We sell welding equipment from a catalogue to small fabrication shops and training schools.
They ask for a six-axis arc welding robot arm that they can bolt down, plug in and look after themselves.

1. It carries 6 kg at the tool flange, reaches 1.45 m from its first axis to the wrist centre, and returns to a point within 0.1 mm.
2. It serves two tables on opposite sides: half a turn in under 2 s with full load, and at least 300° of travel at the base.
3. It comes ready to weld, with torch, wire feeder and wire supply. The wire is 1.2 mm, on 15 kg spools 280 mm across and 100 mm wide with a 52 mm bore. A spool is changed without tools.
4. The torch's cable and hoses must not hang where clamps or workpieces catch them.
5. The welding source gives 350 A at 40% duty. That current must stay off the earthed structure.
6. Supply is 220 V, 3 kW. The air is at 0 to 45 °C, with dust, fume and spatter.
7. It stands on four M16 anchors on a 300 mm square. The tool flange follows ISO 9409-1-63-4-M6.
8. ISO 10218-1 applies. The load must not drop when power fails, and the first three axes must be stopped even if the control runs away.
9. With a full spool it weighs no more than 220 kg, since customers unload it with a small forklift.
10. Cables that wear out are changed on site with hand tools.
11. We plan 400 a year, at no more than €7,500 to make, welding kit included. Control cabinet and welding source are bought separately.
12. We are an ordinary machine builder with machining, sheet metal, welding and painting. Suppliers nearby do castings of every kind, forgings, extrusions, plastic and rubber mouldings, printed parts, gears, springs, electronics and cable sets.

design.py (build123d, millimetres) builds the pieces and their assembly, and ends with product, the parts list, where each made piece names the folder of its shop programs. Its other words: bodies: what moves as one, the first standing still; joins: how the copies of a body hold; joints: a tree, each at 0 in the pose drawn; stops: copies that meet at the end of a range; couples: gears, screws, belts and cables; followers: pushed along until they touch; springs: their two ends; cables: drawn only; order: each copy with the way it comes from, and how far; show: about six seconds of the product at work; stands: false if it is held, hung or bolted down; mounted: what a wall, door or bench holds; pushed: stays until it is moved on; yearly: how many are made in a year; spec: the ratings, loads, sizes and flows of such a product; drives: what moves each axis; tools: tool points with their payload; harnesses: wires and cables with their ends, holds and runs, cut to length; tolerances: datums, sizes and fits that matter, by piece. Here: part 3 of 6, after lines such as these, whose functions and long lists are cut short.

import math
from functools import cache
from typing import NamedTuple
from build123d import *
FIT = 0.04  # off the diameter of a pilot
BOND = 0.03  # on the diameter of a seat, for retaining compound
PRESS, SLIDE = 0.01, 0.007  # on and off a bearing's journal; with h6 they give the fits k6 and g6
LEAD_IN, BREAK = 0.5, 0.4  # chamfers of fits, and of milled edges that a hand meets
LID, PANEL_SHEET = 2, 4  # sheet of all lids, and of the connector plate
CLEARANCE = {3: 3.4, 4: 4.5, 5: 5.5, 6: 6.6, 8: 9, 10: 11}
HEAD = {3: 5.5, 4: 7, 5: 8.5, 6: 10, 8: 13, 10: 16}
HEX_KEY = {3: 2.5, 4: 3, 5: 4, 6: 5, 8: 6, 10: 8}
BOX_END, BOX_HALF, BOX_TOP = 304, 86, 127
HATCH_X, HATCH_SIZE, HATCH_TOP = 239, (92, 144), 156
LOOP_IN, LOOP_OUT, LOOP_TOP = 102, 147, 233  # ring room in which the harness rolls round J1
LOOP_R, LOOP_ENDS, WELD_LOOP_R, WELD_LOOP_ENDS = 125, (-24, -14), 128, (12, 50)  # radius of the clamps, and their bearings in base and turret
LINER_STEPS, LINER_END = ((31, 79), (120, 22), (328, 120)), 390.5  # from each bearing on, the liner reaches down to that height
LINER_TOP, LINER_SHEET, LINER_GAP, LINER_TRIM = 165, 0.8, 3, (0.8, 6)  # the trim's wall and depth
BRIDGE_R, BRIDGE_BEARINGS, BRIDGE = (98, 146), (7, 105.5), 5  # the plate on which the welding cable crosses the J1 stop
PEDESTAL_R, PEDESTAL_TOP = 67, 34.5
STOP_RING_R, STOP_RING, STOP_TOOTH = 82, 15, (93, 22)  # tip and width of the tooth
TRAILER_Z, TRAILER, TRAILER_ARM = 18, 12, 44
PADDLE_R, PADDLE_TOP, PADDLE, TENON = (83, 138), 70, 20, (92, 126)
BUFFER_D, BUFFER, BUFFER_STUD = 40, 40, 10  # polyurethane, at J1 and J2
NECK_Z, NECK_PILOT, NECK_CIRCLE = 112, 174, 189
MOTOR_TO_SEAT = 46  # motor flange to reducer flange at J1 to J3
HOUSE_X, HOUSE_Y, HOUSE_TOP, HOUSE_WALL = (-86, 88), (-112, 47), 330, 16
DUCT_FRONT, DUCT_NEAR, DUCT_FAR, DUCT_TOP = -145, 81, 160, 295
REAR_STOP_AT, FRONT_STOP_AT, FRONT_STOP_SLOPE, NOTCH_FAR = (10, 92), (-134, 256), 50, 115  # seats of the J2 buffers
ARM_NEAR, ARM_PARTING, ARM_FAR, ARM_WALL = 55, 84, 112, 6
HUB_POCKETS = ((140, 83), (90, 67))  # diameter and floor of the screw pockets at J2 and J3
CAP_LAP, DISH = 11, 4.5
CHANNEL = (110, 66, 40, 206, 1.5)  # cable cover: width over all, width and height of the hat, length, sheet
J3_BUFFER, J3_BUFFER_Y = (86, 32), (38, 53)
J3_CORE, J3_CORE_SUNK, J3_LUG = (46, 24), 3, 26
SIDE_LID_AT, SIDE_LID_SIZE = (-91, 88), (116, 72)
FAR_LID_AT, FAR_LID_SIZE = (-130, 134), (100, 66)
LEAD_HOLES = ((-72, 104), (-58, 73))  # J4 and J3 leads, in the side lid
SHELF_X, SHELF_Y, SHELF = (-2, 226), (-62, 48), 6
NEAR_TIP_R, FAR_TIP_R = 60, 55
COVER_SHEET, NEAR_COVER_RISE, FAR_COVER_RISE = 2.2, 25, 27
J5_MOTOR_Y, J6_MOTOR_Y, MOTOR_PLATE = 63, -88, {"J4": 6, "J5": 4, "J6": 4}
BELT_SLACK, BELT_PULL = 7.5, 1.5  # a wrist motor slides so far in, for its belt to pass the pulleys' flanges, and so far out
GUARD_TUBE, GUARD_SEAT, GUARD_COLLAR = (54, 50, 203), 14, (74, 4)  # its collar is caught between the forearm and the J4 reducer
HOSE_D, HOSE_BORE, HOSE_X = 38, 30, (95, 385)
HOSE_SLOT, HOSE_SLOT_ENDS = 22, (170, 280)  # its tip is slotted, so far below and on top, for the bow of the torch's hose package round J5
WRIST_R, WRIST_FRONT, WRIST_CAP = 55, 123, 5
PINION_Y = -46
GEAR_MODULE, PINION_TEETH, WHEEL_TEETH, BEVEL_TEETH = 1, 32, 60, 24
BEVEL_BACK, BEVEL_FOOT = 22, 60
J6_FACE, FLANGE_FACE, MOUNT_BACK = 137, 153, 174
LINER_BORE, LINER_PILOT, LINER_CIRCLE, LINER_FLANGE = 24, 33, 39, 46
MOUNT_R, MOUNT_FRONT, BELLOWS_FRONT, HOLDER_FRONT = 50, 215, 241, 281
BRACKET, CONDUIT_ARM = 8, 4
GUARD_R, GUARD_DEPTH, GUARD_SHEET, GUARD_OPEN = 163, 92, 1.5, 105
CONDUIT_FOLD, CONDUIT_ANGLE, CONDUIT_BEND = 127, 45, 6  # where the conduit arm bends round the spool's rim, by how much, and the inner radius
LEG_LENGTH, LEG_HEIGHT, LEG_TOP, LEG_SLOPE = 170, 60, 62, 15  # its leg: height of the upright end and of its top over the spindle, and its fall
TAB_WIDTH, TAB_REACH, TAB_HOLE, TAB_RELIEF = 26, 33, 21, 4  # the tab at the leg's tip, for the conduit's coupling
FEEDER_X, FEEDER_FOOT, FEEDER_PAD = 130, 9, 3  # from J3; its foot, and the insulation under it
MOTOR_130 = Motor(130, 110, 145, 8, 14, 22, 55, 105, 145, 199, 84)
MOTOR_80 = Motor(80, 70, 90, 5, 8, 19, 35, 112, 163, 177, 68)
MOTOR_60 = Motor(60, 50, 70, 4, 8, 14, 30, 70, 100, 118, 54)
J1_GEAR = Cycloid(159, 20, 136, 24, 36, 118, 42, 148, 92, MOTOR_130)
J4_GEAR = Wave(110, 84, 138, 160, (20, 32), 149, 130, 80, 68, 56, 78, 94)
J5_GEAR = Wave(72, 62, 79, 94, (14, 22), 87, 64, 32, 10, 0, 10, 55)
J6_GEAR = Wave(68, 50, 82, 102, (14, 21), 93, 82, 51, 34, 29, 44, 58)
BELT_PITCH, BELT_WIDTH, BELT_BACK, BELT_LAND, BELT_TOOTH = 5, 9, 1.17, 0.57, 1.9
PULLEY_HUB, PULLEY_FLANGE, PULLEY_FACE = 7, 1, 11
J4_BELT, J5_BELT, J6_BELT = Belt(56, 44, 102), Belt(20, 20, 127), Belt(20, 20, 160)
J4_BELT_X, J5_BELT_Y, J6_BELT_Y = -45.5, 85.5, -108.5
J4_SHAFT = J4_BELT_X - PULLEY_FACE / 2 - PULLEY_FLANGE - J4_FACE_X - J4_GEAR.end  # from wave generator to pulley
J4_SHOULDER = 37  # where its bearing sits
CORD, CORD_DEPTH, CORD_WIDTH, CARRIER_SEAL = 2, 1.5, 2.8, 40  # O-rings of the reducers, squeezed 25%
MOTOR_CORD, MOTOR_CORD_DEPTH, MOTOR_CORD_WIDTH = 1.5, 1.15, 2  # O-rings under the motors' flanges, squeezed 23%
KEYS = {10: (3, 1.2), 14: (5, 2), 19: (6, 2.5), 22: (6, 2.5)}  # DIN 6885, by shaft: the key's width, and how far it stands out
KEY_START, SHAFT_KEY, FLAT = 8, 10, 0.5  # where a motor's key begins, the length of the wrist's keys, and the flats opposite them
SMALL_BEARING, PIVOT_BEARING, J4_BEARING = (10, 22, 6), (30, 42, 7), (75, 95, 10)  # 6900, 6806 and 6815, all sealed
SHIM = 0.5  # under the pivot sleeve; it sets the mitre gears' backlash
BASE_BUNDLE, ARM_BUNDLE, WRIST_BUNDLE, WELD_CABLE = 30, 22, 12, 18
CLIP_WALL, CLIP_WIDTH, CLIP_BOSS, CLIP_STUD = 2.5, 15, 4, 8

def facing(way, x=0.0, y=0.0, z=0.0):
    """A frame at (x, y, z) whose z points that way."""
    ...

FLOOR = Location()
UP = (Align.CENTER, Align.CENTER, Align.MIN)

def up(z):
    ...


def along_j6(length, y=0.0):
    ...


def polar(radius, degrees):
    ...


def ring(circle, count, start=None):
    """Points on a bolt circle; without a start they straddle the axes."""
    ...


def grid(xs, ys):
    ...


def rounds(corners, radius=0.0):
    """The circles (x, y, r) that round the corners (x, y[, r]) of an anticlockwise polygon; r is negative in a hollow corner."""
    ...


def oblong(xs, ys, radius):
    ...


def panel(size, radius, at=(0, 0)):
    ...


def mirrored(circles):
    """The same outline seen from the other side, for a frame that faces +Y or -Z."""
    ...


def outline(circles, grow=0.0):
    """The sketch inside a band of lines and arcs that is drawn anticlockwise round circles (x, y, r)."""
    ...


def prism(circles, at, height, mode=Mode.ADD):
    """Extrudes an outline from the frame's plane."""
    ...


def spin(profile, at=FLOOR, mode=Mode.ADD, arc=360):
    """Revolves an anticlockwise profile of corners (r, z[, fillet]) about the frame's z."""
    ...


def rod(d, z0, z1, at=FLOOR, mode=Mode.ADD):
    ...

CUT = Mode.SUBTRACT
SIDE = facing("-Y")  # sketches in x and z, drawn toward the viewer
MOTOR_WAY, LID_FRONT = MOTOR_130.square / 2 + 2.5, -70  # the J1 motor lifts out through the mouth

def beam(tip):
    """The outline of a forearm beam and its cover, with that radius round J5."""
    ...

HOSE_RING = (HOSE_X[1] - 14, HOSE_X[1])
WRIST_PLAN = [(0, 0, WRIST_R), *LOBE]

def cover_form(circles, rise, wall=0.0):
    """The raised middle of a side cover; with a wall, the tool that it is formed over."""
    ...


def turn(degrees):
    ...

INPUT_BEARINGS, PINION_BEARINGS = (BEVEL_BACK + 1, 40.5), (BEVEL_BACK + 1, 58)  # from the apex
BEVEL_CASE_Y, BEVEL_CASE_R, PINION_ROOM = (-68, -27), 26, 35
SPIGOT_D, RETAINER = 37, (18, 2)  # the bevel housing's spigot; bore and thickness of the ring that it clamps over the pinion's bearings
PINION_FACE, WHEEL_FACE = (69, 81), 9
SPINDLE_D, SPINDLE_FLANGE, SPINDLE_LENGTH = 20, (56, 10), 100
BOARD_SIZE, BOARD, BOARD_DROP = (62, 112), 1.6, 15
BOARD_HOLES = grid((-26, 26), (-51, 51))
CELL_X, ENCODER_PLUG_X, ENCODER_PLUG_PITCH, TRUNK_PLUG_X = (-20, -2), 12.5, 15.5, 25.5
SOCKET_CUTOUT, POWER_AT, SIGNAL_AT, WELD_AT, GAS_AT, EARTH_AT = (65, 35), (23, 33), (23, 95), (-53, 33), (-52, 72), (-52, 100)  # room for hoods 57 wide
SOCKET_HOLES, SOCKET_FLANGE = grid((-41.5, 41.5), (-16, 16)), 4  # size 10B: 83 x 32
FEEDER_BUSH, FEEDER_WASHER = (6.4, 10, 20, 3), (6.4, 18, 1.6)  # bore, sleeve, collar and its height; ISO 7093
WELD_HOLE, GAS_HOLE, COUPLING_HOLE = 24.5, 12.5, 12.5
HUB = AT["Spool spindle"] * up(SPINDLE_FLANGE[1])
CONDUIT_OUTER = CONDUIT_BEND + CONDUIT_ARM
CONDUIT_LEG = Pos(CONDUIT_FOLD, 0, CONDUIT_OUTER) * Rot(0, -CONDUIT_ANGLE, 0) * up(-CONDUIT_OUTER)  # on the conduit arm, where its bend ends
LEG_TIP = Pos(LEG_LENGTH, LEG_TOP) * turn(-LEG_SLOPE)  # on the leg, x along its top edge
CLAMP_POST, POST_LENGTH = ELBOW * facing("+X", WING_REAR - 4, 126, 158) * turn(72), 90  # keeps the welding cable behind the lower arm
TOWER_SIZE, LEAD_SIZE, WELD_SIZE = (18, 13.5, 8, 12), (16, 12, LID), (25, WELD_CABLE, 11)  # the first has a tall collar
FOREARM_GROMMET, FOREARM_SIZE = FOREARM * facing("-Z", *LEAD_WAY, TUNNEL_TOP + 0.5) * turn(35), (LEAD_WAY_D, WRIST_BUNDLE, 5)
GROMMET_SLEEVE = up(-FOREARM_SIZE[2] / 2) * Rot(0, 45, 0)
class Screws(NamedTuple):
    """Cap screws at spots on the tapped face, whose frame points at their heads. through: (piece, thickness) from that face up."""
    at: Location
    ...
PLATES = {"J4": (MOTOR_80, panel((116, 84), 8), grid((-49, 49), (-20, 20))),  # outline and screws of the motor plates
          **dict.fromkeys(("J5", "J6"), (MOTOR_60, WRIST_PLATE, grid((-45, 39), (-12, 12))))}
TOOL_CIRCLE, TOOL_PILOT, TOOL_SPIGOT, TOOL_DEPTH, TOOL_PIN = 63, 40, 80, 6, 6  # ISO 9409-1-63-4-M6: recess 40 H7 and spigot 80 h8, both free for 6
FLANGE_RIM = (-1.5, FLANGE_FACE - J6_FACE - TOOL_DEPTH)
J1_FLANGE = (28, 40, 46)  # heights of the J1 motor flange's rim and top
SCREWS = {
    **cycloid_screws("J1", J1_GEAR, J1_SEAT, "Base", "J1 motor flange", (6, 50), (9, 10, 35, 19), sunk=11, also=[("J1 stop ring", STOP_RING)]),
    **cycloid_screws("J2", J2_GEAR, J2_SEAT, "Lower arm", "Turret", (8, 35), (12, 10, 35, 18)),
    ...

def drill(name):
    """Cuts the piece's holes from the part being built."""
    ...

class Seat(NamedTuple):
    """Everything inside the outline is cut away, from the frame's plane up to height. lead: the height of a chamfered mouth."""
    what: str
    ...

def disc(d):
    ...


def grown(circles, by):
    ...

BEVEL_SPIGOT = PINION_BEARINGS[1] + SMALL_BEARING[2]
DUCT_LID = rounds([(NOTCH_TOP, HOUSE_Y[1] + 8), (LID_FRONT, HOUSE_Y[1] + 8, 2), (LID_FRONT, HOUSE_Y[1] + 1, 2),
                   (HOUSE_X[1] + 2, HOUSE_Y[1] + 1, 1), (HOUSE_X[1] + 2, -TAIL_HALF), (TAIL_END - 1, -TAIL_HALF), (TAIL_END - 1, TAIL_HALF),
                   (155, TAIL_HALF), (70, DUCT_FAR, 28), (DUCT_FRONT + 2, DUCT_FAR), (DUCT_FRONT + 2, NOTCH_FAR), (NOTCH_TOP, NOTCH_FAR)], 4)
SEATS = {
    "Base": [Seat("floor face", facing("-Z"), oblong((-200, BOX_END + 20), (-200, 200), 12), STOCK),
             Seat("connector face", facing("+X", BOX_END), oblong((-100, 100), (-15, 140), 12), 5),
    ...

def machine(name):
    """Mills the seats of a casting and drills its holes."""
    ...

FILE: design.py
# ======== Made pieces: milled and turned

BEVEL_SIDE = [(0, 0, BEVEL_CASE_R), (19 - BEVEL_FOOT, 27, -9), (9 - BEVEL_FOOT, 40, 1), (-BEVEL_SPIGOT, 41, 0),
              (-BEVEL_SPIGOT, -41, 0), (9 - BEVEL_FOOT, -40, 1), (19 - BEVEL_FOOT, -27, -9)]
BEVEL_PLAN = rounds([(20, -46), (31, -46), (71, -13), (71, 13), (31, 46), (20, 46)])
SEATS["Bevel housing"] = [
    Seat("pivot bearing seat", facing("-Y", y=BEVEL_CASE_Y[0] + PIVOT_BEARING[2]), disc(PIVOT_BEARING[1] + BOND), PIVOT_BEARING[2], PIVOT_BEARING[2]),
    Seat("bevel room", facing("-Y", y=BEVEL_CASE_Y[1] - 4), disc(39), 30),
    Seat("bearing bore", along_j6(PINION_BEARINGS[0], PINION_Y), disc(SMALL_BEARING[1] + BOND), BEVEL_SPIGOT - PINION_BEARINGS[0], BEVEL_SPIGOT - PINION_BEARINGS[0]),
    Seat("hub bore", along_j6(14, PINION_Y), disc(19), PINION_BEARINGS[0] - 14)]


def make_bevel_housing():
    with BuildPart() as housing:
        prism(BEVEL_SIDE, facing("-Y", y=BEVEL_CASE_Y[1]), BEVEL_CASE_Y[1] - BEVEL_CASE_Y[0])
        with BuildSketch(Plane(along_j6(BEVEL_FOOT))):  # leaves the spigot
            Rectangle(150, 100)
            with Locations((-PINION_Y, 0)):
                Circle((SPIGOT_D - FIT) / 2, mode=CUT)
        extrude(amount=10, mode=CUT)
        with BuildSketch(Plane(along_j6(BEVEL_FOOT - 11))):  # corners of the foot
            Rectangle(150, 100)
            add(outline(BEVEL_PLAN), mode=CUT)
        extrude(amount=12, mode=CUT)
        machine("Bevel housing")
    return housing.part


J3_CORE_HEIGHT = ARM_NEAR + J3_CORE_SUNK - J3_BUFFER_Y[0]


def make_j3_stop_block():
    """The core of the J3 buffer; its pocket in the arm takes the blow off the screws."""
    with BuildPart() as block:
        prism(panel(J3_CORE, 8), FLOOR, J3_CORE_HEIGHT)
        drill("J3 stop block")
    return block.part


class Turned(NamedTuple):
    """A stepped round piece: where it starts, then (diameter, up to z) for each step outside and inside."""
    start: float
    outside: list
    inside: list = []
    mouth: float = LEAD_IN  # chamfer where the bore starts
    bell: float = 0  # radius by which that chamfer runs into the bore
    bevel: float = LEAD_IN  # chamfer where the last step outside starts

    def contour(self, inner=False):
        """The corners (r, z) of one side, upward; ends and the edges of high steps are chamfered."""
        steps, sign = (self.inside, -1) if inner else (self.outside, 1)
        points, z = [], self.start
        for k, (d, end) in enumerate(steps):
            proud = [not 0 <= n < len(steps) or sign * (d - steps[n][0]) > 4 for n in (k - 1, k + 1)]
            lead = self.mouth if inner and not k else self.bevel if not inner and k == len(steps) - 1 else LEAD_IN
            points += [(d / 2 - sign * lead, z), (d / 2, z + lead)] if proud[0] else [(d / 2, z)]
            points += [(d / 2, end - LEAD_IN), (d / 2 - sign * LEAD_IN, end)] if proud[1] else [(d / 2, end)]
            z = end
        return points or [(0, self.start), (0, self.outside[-1][1])]

    @property
    def profile(self):
        mouth, throat, *bore = self.contour(inner=True)
        return self.contour() + [mouth, (*throat, self.bell), *bore][::-1]


def pulley_d(teeth):
    return teeth * BELT_PITCH / math.pi - 2 * BELT_LAND


GROOVE_WIDTH, GROOVE_DEPTH = 3.4, 2.2
JOURNAL, COLLAR, BEVEL_NOSE = SMALL_BEARING[0], 13, 10
INPUT_END = PINION_Y - J6_BELT_Y + PULLEY_FACE / 2 + PULLEY_FLANGE
INPUT_FLATS, PINION_FLATS = [(BEVEL_NOSE, BEVEL_BACK), (INPUT_END - 20, INPUT_END)], [(BEVEL_NOSE, BEVEL_BACK)]
J5_FLAT = (-J5_GEAR.end, -J5_GEAR.rear - 2)
BACKLASH = 0.06
LIP_SEAL = (28, TOOL_PILOT, 5)  # shuts the gear room between liner and tool flange
LINER_LENGTH = J6_FACE + LIP_SEAL[2] + 1 - BEVEL_FOOT
TURNED = {
    "J1 motor flange": Turned(0, [(164, J1_FLANGE[0]), (2 * LOOP_IN, J1_FLANGE[1]), (NECK_PILOT - 3 * FIT, J1_FLANGE[2])],
                              [(J1_GEAR.pilot_d, J1_GEAR.pilot + 0.5), (MOTOR_130.pilot, J1_FLANGE[2] - MOTOR_CORD_DEPTH),
                               (MOTOR_130.pilot + 2 * MOTOR_CORD_WIDTH, J1_FLANGE[2])]),
    "J4 pulley": Turned(-3, [(94, PULLEY_FLANGE), (pulley_d(J4_BELT.driven), PULLEY_FLANGE + PULLEY_FACE)], [(J4_BEARING[0] - 1, 0), (J4_GEAR.bore, PULLEY_FLANGE + PULLEY_FACE)]),
    "J4 input shaft": Turned(-3, [(84, 8), (80, J4_SHOULDER), (J4_BEARING[0] + 2 * PRESS, J4_SHOULDER + J4_BEARING[2] + 1), (J4_BEARING[0] - 1 - FIT, J4_SHAFT)],
                             [(J4_GEAR.end_d, 0), (J4_GEAR.bore, J4_SHAFT)]),
    "Pivot sleeve": Turned(-17, [(PIVOT_BEARING[0] - SLIDE, -9), (33, -8), (J5_GEAR.out_d - FIT, SHIM), (94, 6), (30, 16)], [(SMALL_BEARING[1] + BOND, 14.5), (18, 16)]),
    "J6 input shaft": Turned(BEVEL_NOSE, [(JOURNAL + PRESS, INPUT_BEARINGS[0] + SMALL_BEARING[2]), (COLLAR, INPUT_BEARINGS[1]), (JOURNAL + PRESS, INPUT_END)]),
    "J6 pinion shaft": Turned(BEVEL_NOSE, [(JOURNAL + PRESS, BEVEL_SPIGOT), (COLLAR, PINION_FACE[0]), (GEAR_MODULE * (PINION_TEETH + 2), PINION_FACE[1])]),
    "J6 wheel": Turned(-2, [(GEAR_MODULE * (WHEEL_TEETH + 2), WHEEL_FACE)], [(J6_GEAR.end_d, 0), (J6_GEAR.bore, WHEEL_FACE)]),
    "Bearing spacer": Turned(0, [(SMALL_BEARING[1] - 0.2, PINION_BEARINGS[1] - PINION_BEARINGS[0] - SMALL_BEARING[2])],
                             [(18, PINION_BEARINGS[1] - PINION_BEARINGS[0] - SMALL_BEARING[2])]),
    "Wrist liner": Turned(-3, [(LINER_FLANGE, 0), (LINER_PILOT - FIT, 7), (LIP_SEAL[0], LINER_LENGTH)], [(LINER_BORE, LINER_LENGTH)], mouth=4.5, bell=14),
    "Guard tube": Turned(0.5, [(GUARD_TUBE[0], GUARD_SEAT - GUARD_COLLAR[1]), (GUARD_COLLAR[0], GUARD_SEAT), (GUARD_TUBE[0], GUARD_TUBE[2])], [(GUARD_TUBE[1], GUARD_TUBE[2])]),
    "Tool flange": Turned(FLANGE_RIM[0], [(2 * MOUNT_R, FLANGE_RIM[1]), (TOOL_SPIGOT, FLANGE_FACE - J6_FACE)], [(J6_GEAR.out_d, 0), (TOOL_PILOT, FLANGE_FACE - J6_FACE)]),
    "Torch adapter": Turned(0.5 - TOOL_DEPTH, [(TOOL_PILOT - FIT, 0), (82, 14), (2 * MOUNT_R, MOUNT_BACK - FLANGE_FACE)], [(30, MOUNT_BACK - FLANGE_FACE)], bevel=2),
    "Spool spindle": Turned(0, [SPINDLE_FLANGE, (SPINDLE_D - 0.2, SPINDLE_FLANGE[1] + SPINDLE_LENGTH)]),
}
SCREWS["Drag screw"] = Screws(HUB * up(SPINDLE_LENGTH), [(0, 0)], 8, 20, "Spool spindle", [("washer", 2)])


def spur_teeth(teeth):
    """The sketch of a 20 degree involute gear, with a tooth on +x."""
    pitch_r, angle = GEAR_MODULE * teeth / 2, math.radians(20)
    base, root, tip = pitch_r * math.cos(angle), pitch_r - 1.25 * GEAR_MODULE, pitch_r + GEAR_MODULE

    def half(r):
        roll = math.acos(min(base / r, 1))
        return math.degrees((math.pi * GEAR_MODULE / 2 - BACKLASH) / (2 * pitch_r) + math.tan(angle) - angle - math.tan(roll) + roll)

    edges, radii = [], (root, pitch_r, tip + 0.1)
    for k in range(teeth):
        middle, following = 360 * k / teeth, 360 * (k + 1) / teeth
        rising, falling = [polar(r, middle - half(r)) for r in radii], [polar(r, middle + half(r)) for r in radii[::-1]]
        edges += [Edge.make_three_point_arc(*rising), Edge.make_line(rising[-1], falling[0]), Edge.make_three_point_arc(*falling),
                  Edge.make_line(falling[-1], polar(root, following - half(root)))]
    return Face(Wire(edges))


def gash(teeth, z0, z1):
    """Cuts the gaps of a spur gear into its blank."""
    extrude(up(z0) * Face(Wire.make_circle(GEAR_MODULE * teeth), [spur_teeth(teeth).outer_wire()]), amount=z1 - z0, dir=(0, 0, 1), mode=CUT)


def groove(teeth, z0):
    """Cuts the grooves of an HTD 5M pulley."""
    r = GROOVE_WIDTH / 2
    slot = outline([(pulley_d(teeth) / 2 - GROOVE_DEPTH + r, 0, r), (pulley_d(teeth) / 2 + 0.5, 0, r)])
    extrude([up(z0) * turn(360 * k / teeth) * slot for k in range(teeth)], amount=PULLEY_FACE, dir=(0, 0, 1), mode=CUT)


def flatten(d, z0, z1):
    """Cuts the flat for a set screw on a shaft's +x side."""
    with Locations((d - FLAT, 0, z0)):
        Box(d, d, z1 - z0, align=UP, mode=CUT)


def key_bed(span):
    """The floor of the keyseat in the middle of a hub's span, on a wrist shaft's -x side."""
    width, proud = KEYS[JOURNAL]
    return facing("-X", width - proud - JOURNAL / 2, 0, sum(span) / 2 + 0.5)


KEY_OUTLINE = [(0, side * (SHAFT_KEY - KEYS[JOURNAL][0]) / 2, KEYS[JOURNAL][0] / 2) for side in (-1, 1)]


def hub_seat(span):
    """The key carries the torque; the set screw, on its flat, keeps the hub in place."""
    flatten(JOURNAL, *span)
    prism(KEY_OUTLINE, key_bed(span), JOURNAL / 2, CUT)


def make_j1_motor_flange():
    with BuildPart() as flange:
        spin(TURNED["J1 motor flange"].profile)
        drill("J1 motor flange")
    return flange.part


def make_j4_pulley():
    with BuildPart() as pulley:
        spin(TURNED["J4 pulley"].profile)
        groove(J4_BELT.driven, PULLEY_FLANGE)
        drill("J4 pulley")
    return pulley.part


def make_j4_input_shaft():
    with BuildPart() as shaft:
        spin(TURNED["J4 input shaft"].profile)
        drill("J4 input shaft")
    return shaft.part


def make_pivot_sleeve():
    with BuildPart() as sleeve:
        spin(TURNED["Pivot sleeve"].profile)
        drill("Pivot sleeve")
    return sleeve.part


def make_j6_input_shaft():
    with BuildPart() as shaft:
        spin(TURNED["J6 input shaft"].profile)
        for span in INPUT_FLATS:
            hub_seat(span)
    return shaft.part


def make_j6_pinion_shaft():
    with BuildPart() as shaft:
        spin(TURNED["J6 pinion shaft"].profile)
        hub_seat(PINION_FLATS[0])
        gash(PINION_TEETH, *PINION_FACE)
    return shaft.part


def make_j6_wheel():
    with BuildPart() as wheel:
        spin(TURNED["J6 wheel"].profile)
        gash(WHEEL_TEETH, TURNED["J6 wheel"].start, WHEEL_FACE)
        drill("J6 wheel")
    return wheel.part


def make_bearing_spacer():
    with BuildPart() as spacer:
        spin(TURNED["Bearing spacer"].profile)
    return spacer.part


def make_wrist_liner():
    with BuildPart() as liner:
        spin(TURNED["Wrist liner"].profile)
        drill("Wrist liner")
    return liner.part


def make_tool_flange():
    with BuildPart() as flange:
        spin(TURNED["Tool flange"].profile)
        machine("Tool flange")
    return flange.part


def make_torch_adapter():
    """Insulates the torch from the arm: no screw reaches from one to the other, and 4 mm of air lie over the heads of those in the tool flange."""
    with BuildPart() as adapter:
        spin(TURNED["Torch adapter"].profile)
        drill("Torch adapter")
    return adapter.part


def make_spool_spindle():
    with BuildPart() as spindle:
        spin(TURNED["Spool spindle"].profile)
        drill("Spool spindle")
    return spindle.part


def make_guard_tube():
    with BuildPart() as tube:
        spin(TURNED["Guard tube"].profile)
    return tube.part


# ======== Made pieces: sheet
# Lids, caps and the connector plate are bedded in liquid gasket, which isn't drawn

def make_connector_plate():
    with BuildPart() as plate:
        prism(oblong((-81, 81), (4, BOX_TOP - 6), 6), FLOOR, PANEL_SHEET)
        for at in (POWER_AT, SIGNAL_AT):
            prism(panel(SOCKET_CUTOUT, 3, at), FLOOR, PANEL_SHEET, CUT)
        for at, d in ((WELD_AT, WELD_HOLE), (GAS_AT, GAS_HOLE)):
            rod(d, 0, PANEL_SHEET, Pos(*at), CUT)
        drill("Connector plate")
    return plate.part


def make_battery_lid():
    with BuildPart() as lid:
        prism(panel(HATCH_SIZE, 8), FLOOR, LID)
        drill("Battery lid")
    return lid.part


LID_X, LID_FOLD, LID_APRON = (LID_FRONT, HOUSE_X[1] - 3), HOUSE_Y[1], HOUSE_TOP - DUCT_TOP - LID - 0.5


def turret_lid_outline(far):
    return rounds([(LID_X[0], HOUSE_Y[0] + 1, 8), (LID_X[1], HOUSE_Y[0] + 1, 8), (LID_X[1], far), (LID_X[0], far)])


def make_turret_lid():
    y, t = LID_FOLD, LID
    with BuildPart() as lid:
        prism(turret_lid_outline(y), FLOOR, t)
        prism(rounds([(y - 1, 0), (y + t, 0, t), (y + t, -LID_APRON), (y + 2 * t, -LID_APRON), (y + 2 * t, t, 2 * t), (y - 1, t)]), facing("+X", LID_X[0]), LID_X[1] - LID_X[0])
        drill("Turret lid")
    return lid.part


HARNESS_EXIT, DUCT_SEAL = (-88, 133.5), 3


def duct_lid_blank():
    x, y = HARNESS_EXIT
    with BuildPart() as lid:
        prism(DUCT_LID, FLOOR, LID)
        prism(oblong((x - 26, x + 26), (y - 14, DUCT_FAR + 10), 12), FLOOR, LID, CUT)  # the harness leaves here
        rod(BUFFER_D + 2, 0, LID, Pos(*REAR_STOP_AT), CUT)
        drill("Duct lid")
    return lid.part


def make_duct_lid():
    blank = duct_lid_blank()
    with BuildPart() as lid:
        add(blank)
        chamfer(lid.faces().sort_by(Axis.Z)[-1].outer_wire().edges(), BREAK)
    return lid.part


def make_duct_seal():
    """Shuts the lid's notch round the harness; the knife cut by which it goes on isn't drawn"""
    x, y = HARNESS_EXIT
    with BuildPart() as seal:
        prism(oblong((x - 40, x + 40), (NOTCH_FAR, DUCT_FAR), 5), FLOOR, DUCT_SEAL)
        prism([(x + side * 12, y, ARM_BUNDLE / 2 + 1) for side in (-1, 1)], FLOOR, DUCT_SEAL, CUT)
    return seal.part


LINER_R, LINER_ARC = LOOP_OUT + 0.95 - LINER_SHEET, LINER_END - LINER_STEPS[0][0]
LINER_SPANS = [(start - LINER_STEPS[0][0], end - start, foot) for (start, foot), (end, _) in zip(LINER_STEPS, (*LINER_STEPS[1:], (LINER_END, 0)))]


def make_loop_liner():
    """The J1 loops slide on it, and its band reaches up into the turret's skirt as a labyrinth against dust."""
    with BuildPart() as liner:
        for start, arc, foot in LINER_SPANS:
            spin([(LINER_R, foot), (LINER_R + LINER_SHEET, foot), (LINER_R + LINER_SHEET, LINER_TOP), (LINER_R, LINER_TOP)], turn(start), arc=arc)
    return liner.part


def make_liner_trim():
    """A round-nosed channel that keeps the J1 loops off the liner's top edge."""
    (wall, depth), inner, outer = LINER_TRIM, LINER_R - BOND, LINER_R + LINER_SHEET + BOND
    with BuildPart() as trim:
        spin([(inner - wall, -depth, 0.6), (inner, -depth), (inner, 0), (outer, 0), (outer, -depth), (outer + wall, -depth, 0.6),
              (outer + wall, wall, 1.1), (inner - wall, wall, 1.1)], arc=LINER_ARC)
    return trim.part


def make_loop_bridge():
    """Lies on the two ears of the J1 stop, and keeps the welding cable out of the paddle's way."""
    inner, outer = BRIDGE_R
    with BuildPart() as bridge:
        spin([(inner, 0), (outer, 0), (outer, BRIDGE), (inner, BRIDGE)], turn(BRIDGE_BEARINGS[0]), arc=BRIDGE_BEARINGS[1] - BRIDGE_BEARINGS[0])
        prism(oblong((-14, 40), (-40, 14), 0), turn(WELD_LOOP_ENDS[0]) * Pos(WELD_LOOP_R, 0), BRIDGE, CUT)  # room for the clamp
        fillet(bridge.edges().filter_by(Axis.Z), 4)
        drill("Loop bridge")
    return bridge.part


def make_shoulder_cap():
    with BuildPart() as cap:
        rod(HUB_POCKETS[0][0] + 2 * CAP_LAP, 0, LID)
        drill("Shoulder cap")
    return cap.part


def make_elbow_cap():
    with BuildPart() as cap:
        rod(HUB_POCKETS[1][0] + 2 * CAP_LAP, 0, LID)
        drill("Elbow cap")
    return cap.part


def make_cable_cover():
    brim, hat, height, length, t = CHANNEL[0] / 2, CHANNEL[1] / 2, *CHANNEL[2:]
    inside, outside = [(hat - t, height, t), (hat - t, 0, 2 * t), (brim, 0, 0)], [(brim, t, 0), (hat, t, t), (hat, height + t, 2 * t)]
    with BuildPart() as cover:
        prism(rounds(inside + outside + [(-x, z, r) for x, z, r in (inside + outside)[::-1]]), SIDE * up(-length / 2), length)
        drill("Cable cover")
    return cover.part


def make_elbow_lid():
    with BuildPart() as lid:
        prism(panel(SIDE_LID_SIZE, 7), FLOOR, LID)
        with Locations([(x - SIDE_LID_AT[0], z - SIDE_LID_AT[1]) for x, z in LEAD_HOLES]):
            Hole(LEAD_SIZE[0] / 2)
        drill("Elbow lid")
    return lid.part


def make_junction_lid():
    with BuildPart() as lid:
        prism(panel(FAR_LID_SIZE, 7), FLOOR, LID)
        drill("Junction lid")
    return lid.part


def motor_plate(name, joint, slack):
    """The slots let the motor slide in by slack to take its belt, and be drawn back to tension it."""
    motor, shape, screws = PLATES[joint]
    with BuildPart() as plate:
        with BuildSketch():
            add(outline(shape))
            Circle(motor.pilot / 2 + 0.2, mode=CUT)
            with Locations([(x + (slack - BELT_PULL) / 2, y) for x, y in screws]):
                SlotCenterToCenter(slack + BELT_PULL, CLEARANCE[4], mode=CUT)
        extrude(amount=MOTOR_PLATE[joint])
        drill(name)
    return plate.part


def make_j4_motor_plate():
    return motor_plate("J4 motor plate", "J4", BELT_PULL)  # its belt slides on over the open side of the J4 pulley


def make_wrist_motor_plate():
    return motor_plate("Wrist motor plate", "J5", BELT_SLACK)


def make_pivot_shim():
    with BuildPart() as shim:
        rod(95, 0, SHIM)
        Hole(J5_GEAR.out_d / 2 + 0.2)
        drill("Pivot shim")
    return shim.part


def make_bearing_retainer():
    """Takes the mitre gears' thrust from the outer rings of the pinion's bearings."""
    with BuildPart() as retainer:
        rod(SPIGOT_D - 0.3, 0, RETAINER[1])
        Hole(RETAINER[0] / 2)
    return retainer.part

def wrist_cap_blank():
    with BuildPart() as cap:
        prism(WRIST_PLAN, FLOOR, WRIST_CAP)
        Hole(J6_GEAR.front_d / 2 + 0.3)
        drill("Wrist cap")
    return cap.part


def make_wrist_cap():
    blank = wrist_cap_blank()
    with BuildPart() as cap:
        add(blank)
        machine("Wrist cap")
    return cap.part


def make_feeder_shelf():
    with BuildPart() as shelf:
        prism(oblong(SHELF_X, SHELF_Y, 5), FLOOR, SHELF)
        drill("Feeder shelf")
    return shelf.part


FEEDER_PLAN = rounds([(-62, -50), (16, -50), (16, 20), (95, 20), (95, 47), (-62, 47)], 5)  # its lug under the motor


def make_feeder_pad():
    """With the bushes round the screws, it insulates the feeder, which is at welding voltage, from its shelf."""
    with BuildPart() as pad:
        prism(grown(FEEDER_PLAN, 1), FLOOR, FEEDER_PAD)
        drill("Feeder pad")
    return pad.part


def make_spool_bracket():
    with BuildPart() as bracket:
        prism([(0, 0, 38), (-72, -75, 20), (-116, -200, 4), (-62, -200, 4), (2, -110, -40)], FLOOR, BRACKET)
        drill("Spool bracket")
    return bracket.part


LEG_ROOT = [LEG_TOP + LEG_LENGTH * math.tan(math.radians(LEG_SLOPE)) - below for below in (LEG_HEIGHT, 0)]
CONDUIT_ROOT = [(0, 0, 38), (CONDUIT_FOLD - 6, LEG_ROOT[0] - 20, -20), (CONDUIT_FOLD, LEG_ROOT[0], 0), (CONDUIT_FOLD, LEG_ROOT[1], 0), (CONDUIT_FOLD - 24, LEG_ROOT[1] - 40, 40)]


def leg_outline(tab=0.0):
    """The conduit arm's leg from its bend on, with the relief beside the tab and so much of the tab unrolled."""
    top, notch = tab - CONDUIT_OUTER, -CONDUIT_OUTER - TAB_RELIEF / 2
    edge = [(0, notch, 0), (0, top, 5 * bool(tab)), (-TAB_WIDTH, top, 5 * bool(tab)), (-TAB_WIDTH, notch, 1.5), (-TAB_WIDTH - TAB_RELIEF, notch, 1.5), (-TAB_WIDTH - TAB_RELIEF, 0, 1.5)]
    tip = [(*tuple((LEG_TIP * Pos(x, y)).position)[:2], r) for x, y, r in edge]
    return rounds([(0, LEG_ROOT[0]), (LEG_LENGTH, LEG_TOP - LEG_HEIGHT, 5), *tip, (0, LEG_ROOT[1])])


def make_conduit_arm():
    """Its leg stands clear of the ring that the J3 motor sweeps round J2."""
    t, outer = CONDUIT_ARM, CONDUIT_OUTER
    with BuildPart() as arm:
        prism(CONDUIT_ROOT, FLOOR, t)  # behind the spool
        revolve(facing("+X", CONDUIT_FOLD) * outline(oblong(LEG_ROOT, (0, t), 0)), Axis((CONDUIT_FOLD, 0, outer), (0, -1, 0)), CONDUIT_ANGLE)
        prism(leg_outline(), CONDUIT_LEG, t)
        with BuildPart() as tab:
            prism(rounds([(-outer - 1, 0), (0, 0, outer), (0, TAB_REACH), (-t, TAB_REACH), (-t, t, CONDUIT_BEND), (-outer - 1, t)]), CONDUIT_LEG * LEG_TIP * facing("+X", -TAB_WIDTH), TAB_WIDTH)
            fillet(tab.faces().sort_by(Axis(CONDUIT_LEG))[-1].edges().sort_by(SortBy.LENGTH)[:2], 5)
        drill("Conduit arm")
    return arm.part


def lobed(tip, width, corner, fillet):
    """A ring of the J1 stop with one lobe along x."""
    root = math.sqrt((STOP_RING_R + fillet + 0.1) ** 2 - (width / 2 + fillet) ** 2)
    half = [(tip - corner, width / 2 - corner, corner), (root, width / 2 + fillet, -fillet)]
    return [(0, 0, STOP_RING_R), *mirrored(half), *half]


def make_j1_stop_ring():
    with BuildPart() as stop:
        prism(lobed(*STOP_TOOTH, 1, 1), FLOOR, STOP_RING)
        Hole(J1_GEAR.pilot_d / 2 + 0.25)
        drill("J1 stop ring")
    return stop.part


def make_j1_trailing_ring():
    with BuildPart() as trailer:
        prism(lobed(PADDLE_R[1] + 2, TRAILER_ARM, 8, 10), FLOOR, TRAILER)
        Hole(PEDESTAL_R + 0.2)
        prism(oblong((TENON[0] - 0.3, TENON[1] + 0.3), (-PADDLE / 2 - 0.3, PADDLE / 2 + 0.3), 0.5), FLOOR, TRAILER, CUT)
    return trailer.part


def make_j1_stop_paddle():
    (inner, outer), low, seat = PADDLE_R, TRAILER_Z + 2, TRAILER_Z + TRAILER
    with BuildPart() as paddle:
        prism(rounds([(inner, seat), (TENON[0], seat), (TENON[0], low, 1), (TENON[1], low, 1), (TENON[1], seat), (outer, seat), (outer, PADDLE_TOP, 6), (inner, PADDLE_TOP, 6)]), FLOOR, PADDLE)
        drill("J1 stop paddle")
    return paddle.part


def make_j3_stop_buffer():
    with BuildPart() as buffer:
        prism(panel(J3_BUFFER, 5), FLOOR, J3_BUFFER_Y[1] - J3_BUFFER_Y[0])
        prism(grown(panel(J3_CORE, 8), BOND), FLOOR, J3_CORE_HEIGHT, CUT)
    return buffer.part


def make_encoder_board():
    with BuildPart() as board:
        Box(*BOARD_SIZE, BOARD, align=UP)
        with Locations(BOARD_HOLES):
            Hole(1.6)
        with Locations([(x + 6 * side, 23.25 * side) for x, side in grid(CELL_X, (-1, 1))]):  # for the cell holders
            Hole(1.3)
    return board.part


# ======== Made pieces: vacuum formed

COVERS = {"Side cover": (beam(NEAR_TIP_R), NEAR_COVER_RISE), "Far side cover": (mirrored(beam(FAR_TIP_R)), FAR_COVER_RISE)}


def side_cover(name):
    circles, rise = COVERS[name]
    with BuildPart() as cover:
        prism(circles, FLOOR, COVER_SHEET)
        add(cover_form(circles, rise))
        add(cover_form(circles, rise, COVER_SHEET), mode=CUT)
        drill(name)
    return cover.part


def make_side_cover():
    return side_cover("Side cover")


def make_far_side_cover():
    return side_cover("Far side cover")


def guard_form(wall=0.0, depth=GUARD_DEPTH):
    """The spool guard's bowl; with a wall, the tool that it is formed over."""
    slope = math.tan(math.radians(4))
    with BuildPart() as bowl:
        spin([(0, wall), (GUARD_R - wall - slope * (GUARD_DEPTH - wall), wall, 14 - wall), (GUARD_R - wall + slope * (depth - GUARD_DEPTH), depth), (0, depth)])
    return bowl.part


def make_spool_guard():
    with BuildPart() as guard:
        add(guard_form())
        add(guard_form(GUARD_SHEET), mode=CUT)
        split(bisect_by=Plane.YZ.offset(GUARD_OPEN), keep=Keep.BOTTOM)  # open where the wire leaves
        drill("Spool guard")
    return guard.part


# ======== Bought pieces: motors and reducers

def motor_body(motor, z0, z1):
    """A length of a motor's square case, with its corners fluted for the screws."""
    flute = motor.circle / math.sqrt(8) - HEAD[motor.screw] / 2 - 1.5
    prism(panel((motor.square, motor.square), 2), up(z0), z1 - z0)
    for angle in (0, 90, 180, 270):
        prism(oblong((flute, motor.square), (flute, motor.square), HEAD[motor.screw] / 2), up(z0) * turn(angle), z1 - z0, CUT)


def sunk_heads(size, spots, face):
    """The heads of a bought unit's own socket screws, in their counterbores."""
    for x, y in spots:
        at = face * Pos(x, y)
        rod(HEAD[size] + 1, -size, 0, at, CUT)
        rod(HEAD[size], -size, -0.4, at)
        prism(rounds(ring(0.95 * size, 6)), at * up(-0.7 * size), size, CUT)


def rotor_span(motor):
    return 8 - motor.stator_end, -motor.flange - 4


MOTOR_SEAM, SOCKET_RISE, SOCKETS_80 = 0.8, 10, (-92, -148)
POWER_PLUG, ENCODER_PLUG, FLAT_PLUG_NOSE = (28, 26, 13), (18, 18, 10), 8


def small_sockets(motor):
    """Where the power and the encoder socket of a wrist motor lie."""
    return facing("+Y", 0, motor.square / 2, 14 - motor.brake_end), facing("+Y", 0, motor.encoder / 2, 10 - motor.end)


def make_motor_stator(motor):
    with BuildPart() as stator:
        shield = -motor.flange - motor.square / 8
        with BuildPart():  # the laminations, between the seams of the end shields
            motor_body(motor, -motor.stator_end, shield)
            chamfer(edges().filter_by(Plane.XY), MOTOR_SEAM)
        motor_body(motor, shield, -motor.flange)
        prism(panel((0.45 * motor.square, 0.6 * (motor.stator_end + shield)), 2), facing("+X", motor.square / 2 - 0.6, 0, (shield - motor.stator_end) / 2), 1, CUT)  # for the rating plate
        with BuildSketch():
            Rectangle(motor.square, motor.square)
            Circle(motor.circle / 2 + motor.screw + 2, mode=Mode.INTERSECT)
            with Locations(ring(motor.circle, 4)):
                Circle(CLEARANCE[motor.screw] / 2, mode=CUT)
        extrude(amount=-motor.flange)
        spin(Turned(-1, [(motor.pilot - FIT, 5 if motor == MOTOR_130 else 3)]).profile)
        low, high = rotor_span(motor)
        rod(0.56 * motor.square + 1, low - 0.5, high + 0.5, mode=CUT)
        Hole(motor.shaft / 2 + 0.05)
    return stator.part


def make_motor_brake(motor):
    with BuildPart() as brake:
        motor_body(motor, -motor.brake_end, -motor.stator_end)
        chamfer(brake.edges().filter_by(Plane.XY), MOTOR_SEAM)
        if motor == MOTOR_130:  # tie screws
            sunk_heads(5, ring(motor.square - 18, 4, 16), facing("-Z", z=-motor.brake_end))
        if motor == MOTOR_60:
            prism(panel((14, 11), 1), small_sockets(motor)[0], 2)
        Hole(motor.shaft / 2 + 0.05, motor.end)
    return brake.part


def make_motor_encoder(motor):
    with BuildPart() as encoder:
        if motor != MOTOR_80:
            cap = 10 if motor == MOTOR_130 else 2
            prism(panel((motor.encoder, motor.encoder), motor.encoder / 4.5), up(cap - motor.end), motor.end - motor.brake_end - cap)
        spin([(0, -motor.end), (motor.encoder / 2 - 2, -motor.end, 1.5), (motor.encoder / 2 - 2, -motor.brake_end), (0, -motor.brake_end)])
        if motor == MOTOR_60:
            prism(panel((12, 8), 1), small_sockets(motor)[1], 2)
        else:
            sunk_heads(3, ring(motor.encoder - 16, 4), facing("-Z", z=-motor.end))
        rod(motor.shaft + 0.1, -motor.brake_end - 8.5, -motor.brake_end, mode=CUT)
        with Locations(ring(motor.circle, 4)):
            Hole(HEAD[motor.screw] / 2 + 1, motor.end)
    return encoder.part


def make_motor_rotor(motor):
    with BuildPart() as rotor:
        spin(Turned(-motor.brake_end - 8, [(motor.shaft, motor.shaft_length)]).profile)
        rod(0.56 * motor.square, *rotor_span(motor))
        width, proud = KEYS[motor.shaft]
        with Locations((motor.shaft / 2, 0, KEY_START)):
            Box(2 * proud, width, motor.shaft_length - KEY_START - 2, align=UP)  # its key
        if motor.shaft > 15:
            rod(6, motor.shaft_length - 16, motor.shaft_length, mode=CUT)
    return rotor.part


def keyway(shaft, z0, z1):
    """Cuts a hub's keyway: on +x for a motor, on -x for the wrist's shafts."""
    width, proud = KEYS[shaft]
    with Locations((-shaft / 2 if shaft == JOURNAL else shaft / 2, 0, z0)):
        Box(2 * proud + 0.4, width, z1 - z0, align=UP, mode=CUT)


ELBOW_PLUG_D, ELBOW_PLUG_BEND, ELBOW_PLUG_RISE, ELBOW_PLUG_NOSE = 26, 16, 50, 24


def make_elbow_plug():
    """A round motor plug with an angled back shell, on its square socket."""
    with BuildPart() as plug:
        prism(panel((42, 42), 4), FLOOR, 14)
        spin([(0, 14), (18, 14), (18, 32, 2), (14.5, 34), (14.5, 42), (ELBOW_PLUG_D / 2, 43), (ELBOW_PLUG_D / 2, ELBOW_PLUG_RISE), (0, ELBOW_PLUG_RISE)])
        revolve(up(ELBOW_PLUG_RISE) * outline(disc(ELBOW_PLUG_D)), Axis((ELBOW_PLUG_BEND, 0, ELBOW_PLUG_RISE), (0, 1, 0)), 90)
        with Locations(facing("+X", ELBOW_PLUG_BEND, 0, ELBOW_PLUG_RISE + ELBOW_PLUG_BEND)):
            Cone(ELBOW_PLUG_D / 2 - 1, 8, ELBOW_PLUG_NOSE - ELBOW_PLUG_BEND, align=UP)
    return plug.part


def make_flat_plug(size):
    """A sealed, angled motor plug; its cable leaves along x."""
    with BuildPart() as plug:
        prism(panel(size[:2], 3), FLOOR, size[2])
        chamfer(plug.edges().group_by(Axis.Z)[-1], 1)
        with Locations(facing("+X", size[0] / 2, 0, size[2] / 2)):
            Cone(size[2] / 2 - 1.2, size[2] / 2 - 2, FLAT_PLUG_NOSE, align=UP)
    return plug.part


def make_socket_block():
    with BuildPart() as block:
        prism(panel((44, 18), 3), FLOOR, SOCKET_RISE / 2)
    return block.part


def main_bearing_places(gear):
    """Where the two angular contact rings begin along a cycloidal reducer."""
    return 3 - gear.pilot, gear.body - 14


MAIN_BEARING, CORD_Z = 11, -8


def make_cycloid_case(joint, gear):
    with BuildPart() as case:
        spin(Turned(-gear.pilot, [(gear.pilot_d - FIT, 0), (gear.flange_d, gear.flange), (gear.pilot_d, gear.body)], [(gear.carrier_d + 0.8, gear.body)]).profile)
        r, low, high = gear.pilot_d / 2, CORD_Z - CORD_WIDTH / 2, CORD_Z + CORD_WIDTH / 2
        spin([(r - CORD_DEPTH, low), (r + 1, low), (r + 1, high), (r - CORD_DEPTH, high)], mode=CUT)
        for z in main_bearing_places(gear):
            rod(gear.carrier_d + 8, z, z + MAIN_BEARING, mode=CUT)
        drill(f"{joint} reducer case")
    return case.part


def make_cycloid_bearing(gear):
    with BuildPart() as bearing:
        spin(Turned(0, [(gear.carrier_d + 8, MAIN_BEARING)], [(gear.carrier_d - 14, MAIN_BEARING)]).profile)
    return bearing.part


def make_cycloid_carrier(joint, gear):
    r = gear.carrier_d / 2
    with BuildPart() as carrier:
        spin(Turned(1 - gear.pilot, [(gear.carrier_d - FIT, gear.out)], [(gear.motor.shaft + 15, 18), (19, gear.out)]).profile)
        for z in main_bearing_places(gear):
            spin([(r - 7.05, z - 0.05), (r + 1, z - 0.05), (r + 1, z + MAIN_BEARING + 0.05), (r - 7.05, z + MAIN_BEARING + 0.05)], mode=CUT)
        inner, floor = CARRIER_SEAL / 2, gear.out - CORD_DEPTH
        spin([(inner, floor), (inner + CORD_WIDTH, floor), (inner + CORD_WIDTH, gear.out), (inner, gear.out)], mode=CUT)
        drill(f"{joint} reducer carrier")
    return carrier.part


def make_cycloid_pinion(gear):
    """The reducer's input gear, on the motor's origin."""
    motor, end = gear.motor, MOTOR_TO_SEAT + gear.out - 10
    with BuildPart() as pinion:
        spin(Turned(8, [(motor.shaft + 13, motor.shaft_length + 6), (18, end)], [(motor.shaft, motor.shaft_length), (CLEARANCE[6], end)]).profile)
        keyway(motor.shaft, 8, motor.shaft_length)
    return pinion.part


def make_o_ring(bore, cord=CORD):
    with BuildPart() as seal:
        Torus((bore + cord) / 2, cord / 2)
    return seal.part


def output_depth(gear):
    return gear.flange[0] - 2


def make_wave_case(joint, gear, front):
    """Circular spline, outer ring of the crossed roller bearing and rear cover; the output stands proud of it by front."""
    steps = [(gear.rear_d - FIT, -gear.flange[1]), (gear.flange_d, -gear.flange[0]), (gear.front_d - FIT, -front)]
    with BuildPart() as case:
        spin(Turned(-gear.rear, steps, [(gear.shaft_d + 0.6, -output_depth(gear) - 0.3), (gear.out_d + 0.6, -front)]).profile)
        drill(f"{joint} reducer case")
    return case.part


def make_wave_output(joint, gear):
    with BuildPart() as output:
        spin(Turned(-output_depth(gear), [(gear.out_d - FIT, 0)], [(gear.shaft_d + 0.6, 0)]).profile)
        drill(f"{joint} reducer output")
    return output.part


def make_wave_generator(joint, gear):
    with BuildPart() as shaft:
        if gear.bore:
            spin(Turned(-gear.end, [(gear.end_d - FIT, min(16 - gear.end, -gear.rear - 0.5)), (gear.shaft_d, -3)], [(gear.bore, -3)]).profile)
            drill(f"{joint} wave generator")
        else:
            spin(Turned(-gear.end, [(gear.shaft_d, -3)]).profile)
            hub_seat(J5_FLAT)
    return shaft.part


# ======== Bought pieces: belts, gears and bearings

PULLEY_SCREWS = {JOURNAL: (0,), MOTOR_60.shaft: (90,), MOTOR_80.shaft: (0, 90)}  # where the set screws lie round each bore


def hub_d(bore):
    return 23 if bore < 15 else 36


def make_pulley(teeth, bore):
    d, face = pulley_d(teeth), PULLEY_HUB + PULLEY_FLANGE
    with BuildPart() as pulley:
        rod(d, face, face + PULLEY_FACE)
        groove(teeth, face)
        for z in (PULLEY_HUB, face + PULLEY_FACE):
            rod(d + 5, z, z + PULLEY_FLANGE)
        rod(hub_d(bore), 0, PULLEY_HUB)
        Hole(bore / 2)
        keyway(bore, 0, face + PULLEY_FACE + PULLEY_FLANGE)
        for angle in PULLEY_SCREWS[bore]:
            rod(4, 0, 20, turn(angle) * facing("+X", z=PULLEY_HUB / 2), CUT)
    return pulley.part


def make_belt(belt):
    (r1, r2), centres = belt.radii, belt.centres
    lean = math.asin((r1 - r2) / centres)
    wrap, run = r1 * (math.pi / 2 + lean), centres * math.cos(lean)

    def point(s, depth):
        """s along the pitch line from the far side of the driven pulley, depth inside it."""
        side, s = math.copysign(1, s), abs(s)
        if s < wrap:
            return -(r1 - depth) * math.cos(s / r1), side * (r1 - depth) * math.sin(s / r1)
        if s < wrap + run:
            return (r1 - depth) * math.sin(lean) + (s - wrap) * math.cos(lean), side * ((r1 - depth) * math.cos(lean) - (s - wrap) * math.sin(lean))
        angle = math.pi / 2 - lean - (s - wrap - run) / r2
        return centres + (r2 - depth) * math.cos(angle), side * (r2 - depth) * math.sin(angle)

    tooth = [(-1.6, BELT_LAND), (-0.9, BELT_LAND + BELT_TOOTH), (0.9, BELT_LAND + BELT_TOOTH), (1.6, BELT_LAND)]  # flanks
    with BuildPart() as loop:
        with BuildSketch():
            add(outline([(0, 0, r1), (centres, 0, r2)], BELT_BACK))
            Polygon(*[point((k - belt.teeth // 2) * BELT_PITCH + s, depth) for k in range(belt.teeth) for s, depth in tooth][::-1], align=None, mode=CUT)
        extrude(amount=BELT_WIDTH / 2, both=True)
    return loop.part


BEVEL_HUB, BEVEL_SCREW_Z = 17.5, 17


def make_mitre_gear():
    """A hardened straight mitre gear, with the apex of its cone at the origin."""
    pitch_r, m = GEAR_MODULE * BEVEL_TEETH / 2, GEAR_MODULE
    toe, slant = 0.72, math.sqrt(0.5)
    flank = [(-1.6 * m, 1.0 * m), (-0.6 * m, 0.88 * m), (0, 0.74 * m), (0.5 * m, 0.55 * m), (m, 0.31 * m)]  # height on the back cone, half thickness
    heel = [Vector(pitch_r + h * slant, side * half, pitch_r - h * slant) for side in (1, -1) for h, half in flank[::side]]
    root = (pitch_r - 1.25 * m * slant, pitch_r + 1.25 * m * slant)
    tooth = Solid.make_loft([Wire.make_polygon([p * size for p in heel]) for size in (toe + 0.01, 0.99)], ruled=True)
    with BuildPart() as gear:
        spin([(JOURNAL / 2, toe * root[1]), (toe * root[0], toe * root[1]), root, (BEVEL_HUB / 2, 14.5), (BEVEL_HUB / 2, BEVEL_BACK), (COLLAR / 2, BEVEL_BACK),
              (COLLAR / 2, BEVEL_BACK + 1), (JOURNAL / 2, BEVEL_BACK + 1)])
        add([turn(360 * k / BEVEL_TEETH) * tooth for k in range(BEVEL_TEETH)])
        rod(4, 0, 10, facing("+X", z=BEVEL_SCREW_Z), CUT)
        keyway(JOURNAL, 0, BEVEL_BACK + 1)
    return gear.part


def make_bearing_ring(size, outer):
    bore, outside, width = size
    middle = bore + 0.32 * (outside - bore)
    with BuildPart() as race:
        rod(outside if outer else middle, 0, width)
        Hole((middle + 0.1 if outer else bore) / 2)
    return race.part


# ======== Bought pieces: fasteners and fittings

def hexagon(flats, z0, z1, at=FLOOR, mode=Mode.ADD):
    prism(rounds(ring(2 * flats / math.sqrt(3), 6)), at * up(z0), z1 - z0, mode)


@cache
def make_cap_screw(size, length):
    with BuildPart() as screw:
        spin([(0, -length), (0.42 * size, -length), (size / 2, 0.08 * size - length), (size / 2, 0), (HEAD[size] / 2, 0), (HEAD[size] / 2, 0.9 * size),
              (HEAD[size] / 2 - 0.1 * size, size), (0, size)])
        hexagon(HEX_KEY[size], 0.45 * size, size, mode=CUT)
    return screw.part


SET_SCREW = 4


def make_set_screw():
    with BuildPart() as screw:
        spin([(0, -SET_SCREW), (1.5, -SET_SCREW), (2, 0.5 - SET_SCREW), (2, 0), (0, 0)])
        hexagon(2, -1.5, 0, mode=CUT)
    return screw.part


def make_shaft_key():
    with BuildPart() as bar:
        prism(KEY_OUTLINE, FLOOR, KEYS[JOURNAL][0])
    return bar.part


def make_pin(d, length):
    with BuildPart() as pin:
        spin(Turned(0, [(d, length)]).profile)
    return pin.part


def make_ring(bore, outside, thickness):
    """A washer, a spacer or a buffer sleeve."""
    with BuildPart() as washer:
        rod(outside, 0, thickness)
        Hole(bore / 2)
    return washer.part


def make_nut(thread, flats, height):
    with BuildPart() as nut:
        hexagon(flats, 0, height)
        Hole(thread / 2)
    return nut.part


def make_grease_plug():
    with BuildPart() as plug:
        rod(10, -8, 0)
        rod(14, 0, 3)
        hexagon(5, -2, 3, mode=CUT)
    return plug.part


def make_taper_plug(d, pitch, length):
    with BuildPart() as plug:  # drawn without its taper
        spin([(0, -length), (d / 2 - pitch / 2, -length), (d / 2, pitch / 2 - length), (d / 2, 0), (0, 0)])
        hexagon(d / 2, -length / 2, 0, mode=CUT)
    return plug.part


def make_buffer():
    with BuildPart() as buffer:
        spin([(0, 0), (BUFFER_D / 2, 0), (BUFFER_D / 2, BUFFER, 4), (0, BUFFER)])
        rod(8, -BUFFER_STUD, 0)
    return buffer.part


def make_feeder_bush():
    bore, sleeve, collar, height = FEEDER_BUSH
    with BuildPart() as bush:
        rod(collar, 0, height)
        rod(sleeve, 0.5 - FEEDER_FOOT, 0)
        Hole(bore / 2)
    return bush.part


def make_edge_bush():
    """Rounds the mouth of the guard tube. It is no wider than the tube, so the belt cover slides off over it, and the forearm draws out of J4."""
    r, rim = GUARD_TUBE[1] / 2, GUARD_TUBE[0] / 2
    with BuildPart() as bush:
        spin([(r - 0.5, -10), (r - BOND, -10), (r - BOND, 0), (rim - 0.2, 0), (rim - 0.2, 5, 0.5), (r - 2.5, 5, 3.5), (r - 2.5, -4)])
    return bush.part


def make_lip_seal():
    (r, rim), width = (d / 2 for d in LIP_SEAL[:2]), LIP_SEAL[2]
    with BuildPart() as seal:
        spin([(r, 1.5), (r + 1, 0.5), (r + 2.5, 0.5), (r + 2.5, width - 1.5), (rim - 1.5, width - 1.5), (rim - 1.5, 0), (rim, 0), (rim, width, 0.5), (r + 1, width)])
    return seal.part


def clip_height(bundle):
    return CLIP_BOSS + CLIP_WALL + bundle / 2


def make_clip(bundle):
    """A hinged, rubber-lined harness clamp on an M8 stud."""
    across = facing("+Y", z=clip_height(bundle))
    with BuildPart() as clip:
        rod(8, -CLIP_STUD, 0)
        hexagon(12, 0, CLIP_BOSS + 2)
        rod(bundle + 2 * CLIP_WALL, -CLIP_WIDTH / 2, CLIP_WIDTH / 2, across)
        rod(bundle, -CLIP_WIDTH, CLIP_WIDTH, across, CUT)
    return clip.part


def make_clamp_post():
    with BuildPart() as post:
        hexagon(12, 0, POST_LENGTH)
        rod(8, -CLIP_STUD, 0)
        rod(8, POST_LENGTH - 12, POST_LENGTH, mode=CUT)
    return post.part


def make_grommet(hole, bore, wall, collar=4):
    r = hole / 2
    with BuildPart() as grommet:
        spin([(bore / 2, -wall - 2), (r - 0.5, -wall - 2), (r + 0.8, -wall), (r + 0.25, -wall), (r + 0.25, 0), (r + 2, 0), (r + 2, collar, 2), (bore / 2, collar)])
    return grommet.part


def make_angled_grommet():
    """Shuts the wrist motors' room against fume and spatter, and grips their cables where the twist of J4 ends."""
    hole, bore, wall = FOREARM_SIZE
    plug = make_grommet(hole, 0, wall)
    with BuildPart() as grommet:
        add(plug)
        rod(bore + 4, -11, 16, GROMMET_SLEEVE)
        rod(bore, -20, 20, GROMMET_SLEEVE, CUT)
    return grommet.part


def make_panel_socket():
    """Bulkhead housing and insert of a size 10B rectangular connector."""
    with BuildPart() as socket:
        prism(panel((93, 43), 4), FLOOR, SOCKET_FLANGE)
        prism(panel((73, 40), 5), FLOOR, 29)
        prism(panel((65, 34), 3), up(14), 15, CUT)
        prism(grown(panel(SOCKET_CUTOUT, 4), -0.5), up(-5), 5)
        for x in (-22, 22):
            rod(5, -23, 23, facing("+Y", x, 0, 18))  # pegs for the hood's levers
        with Locations(SOCKET_HOLES):
            Hole(CLEARANCE[4] / 2)
    return socket.part


COUPLING_NOSE = 9


def make_bulkhead(thread, flats, height, bore, floor=-14, flare=0):
    """A fitting that a nut holds in a hole: welding socket, gas union or conduit coupling."""
    with BuildPart() as fitting:
        rod(thread, -14, 0)
        hexagon(flats, 0, 5)
        spin(Turned(4, [(flats - 3, height)]).profile)
        rod(bore, floor, height, mode=CUT)
        if flare:  # a trumpet mouth for the wire
            spin([(0, floor), (flare / 2, floor), (bore / 2, floor + 5, 14), (bore / 2, floor + 12), (0, floor + 12)], mode=CUT)
    return fitting.part


# ======== Bought pieces: the welding kit

def make_ribbed_hose():
    r, length, pitch = HOSE_D / 2, HOSE_X[1] - HOSE_X[0], 8
    ribs = [p for z in range(0, length - 20, pitch) for p in ((r, z + 1), (r, z + 4), (r - 3, z + 5), (r - 3, z + pitch))]
    collar = HOSE_RING[0] - HOSE_X[0] - 0.2
    cuff = [(r + 1, collar - 3), (r + 1, collar), (r - 0.1, collar), (r - 0.1, length + 0.2), (r + 0.4, length + 0.2), (r - 1, length + 4)]  # snaps into the forearm
    with BuildPart() as hose:
        spin([(HOSE_BORE / 2, 0), (r - 3, 0), *ribs, *cuff, (HOSE_BORE / 2, length + 4)])
        below, above = (x - HOSE_X[0] for x in HOSE_SLOT_ENDS)
        for side, end in (("-Y", below), ("+Y", -above)):
            prism([(0, 0, HOSE_SLOT / 2), (0, end - math.copysign(HOSE_SLOT / 2, end), HOSE_SLOT / 2)], facing(side), HOSE_D, CUT)
    return hose.part


def make_collision_mount():
    with BuildPart() as mount:
        spin([(4, MOUNT_BACK + 8), (15, MOUNT_BACK + 8), (15, MOUNT_BACK), (MOUNT_R, MOUNT_BACK), (MOUNT_R, MOUNT_FRONT - 1, 1.5), (38, MOUNT_FRONT - 1),
              (37, MOUNT_FRONT), (4, MOUNT_FRONT)])
        drill("Collision mount")
    return mount.part
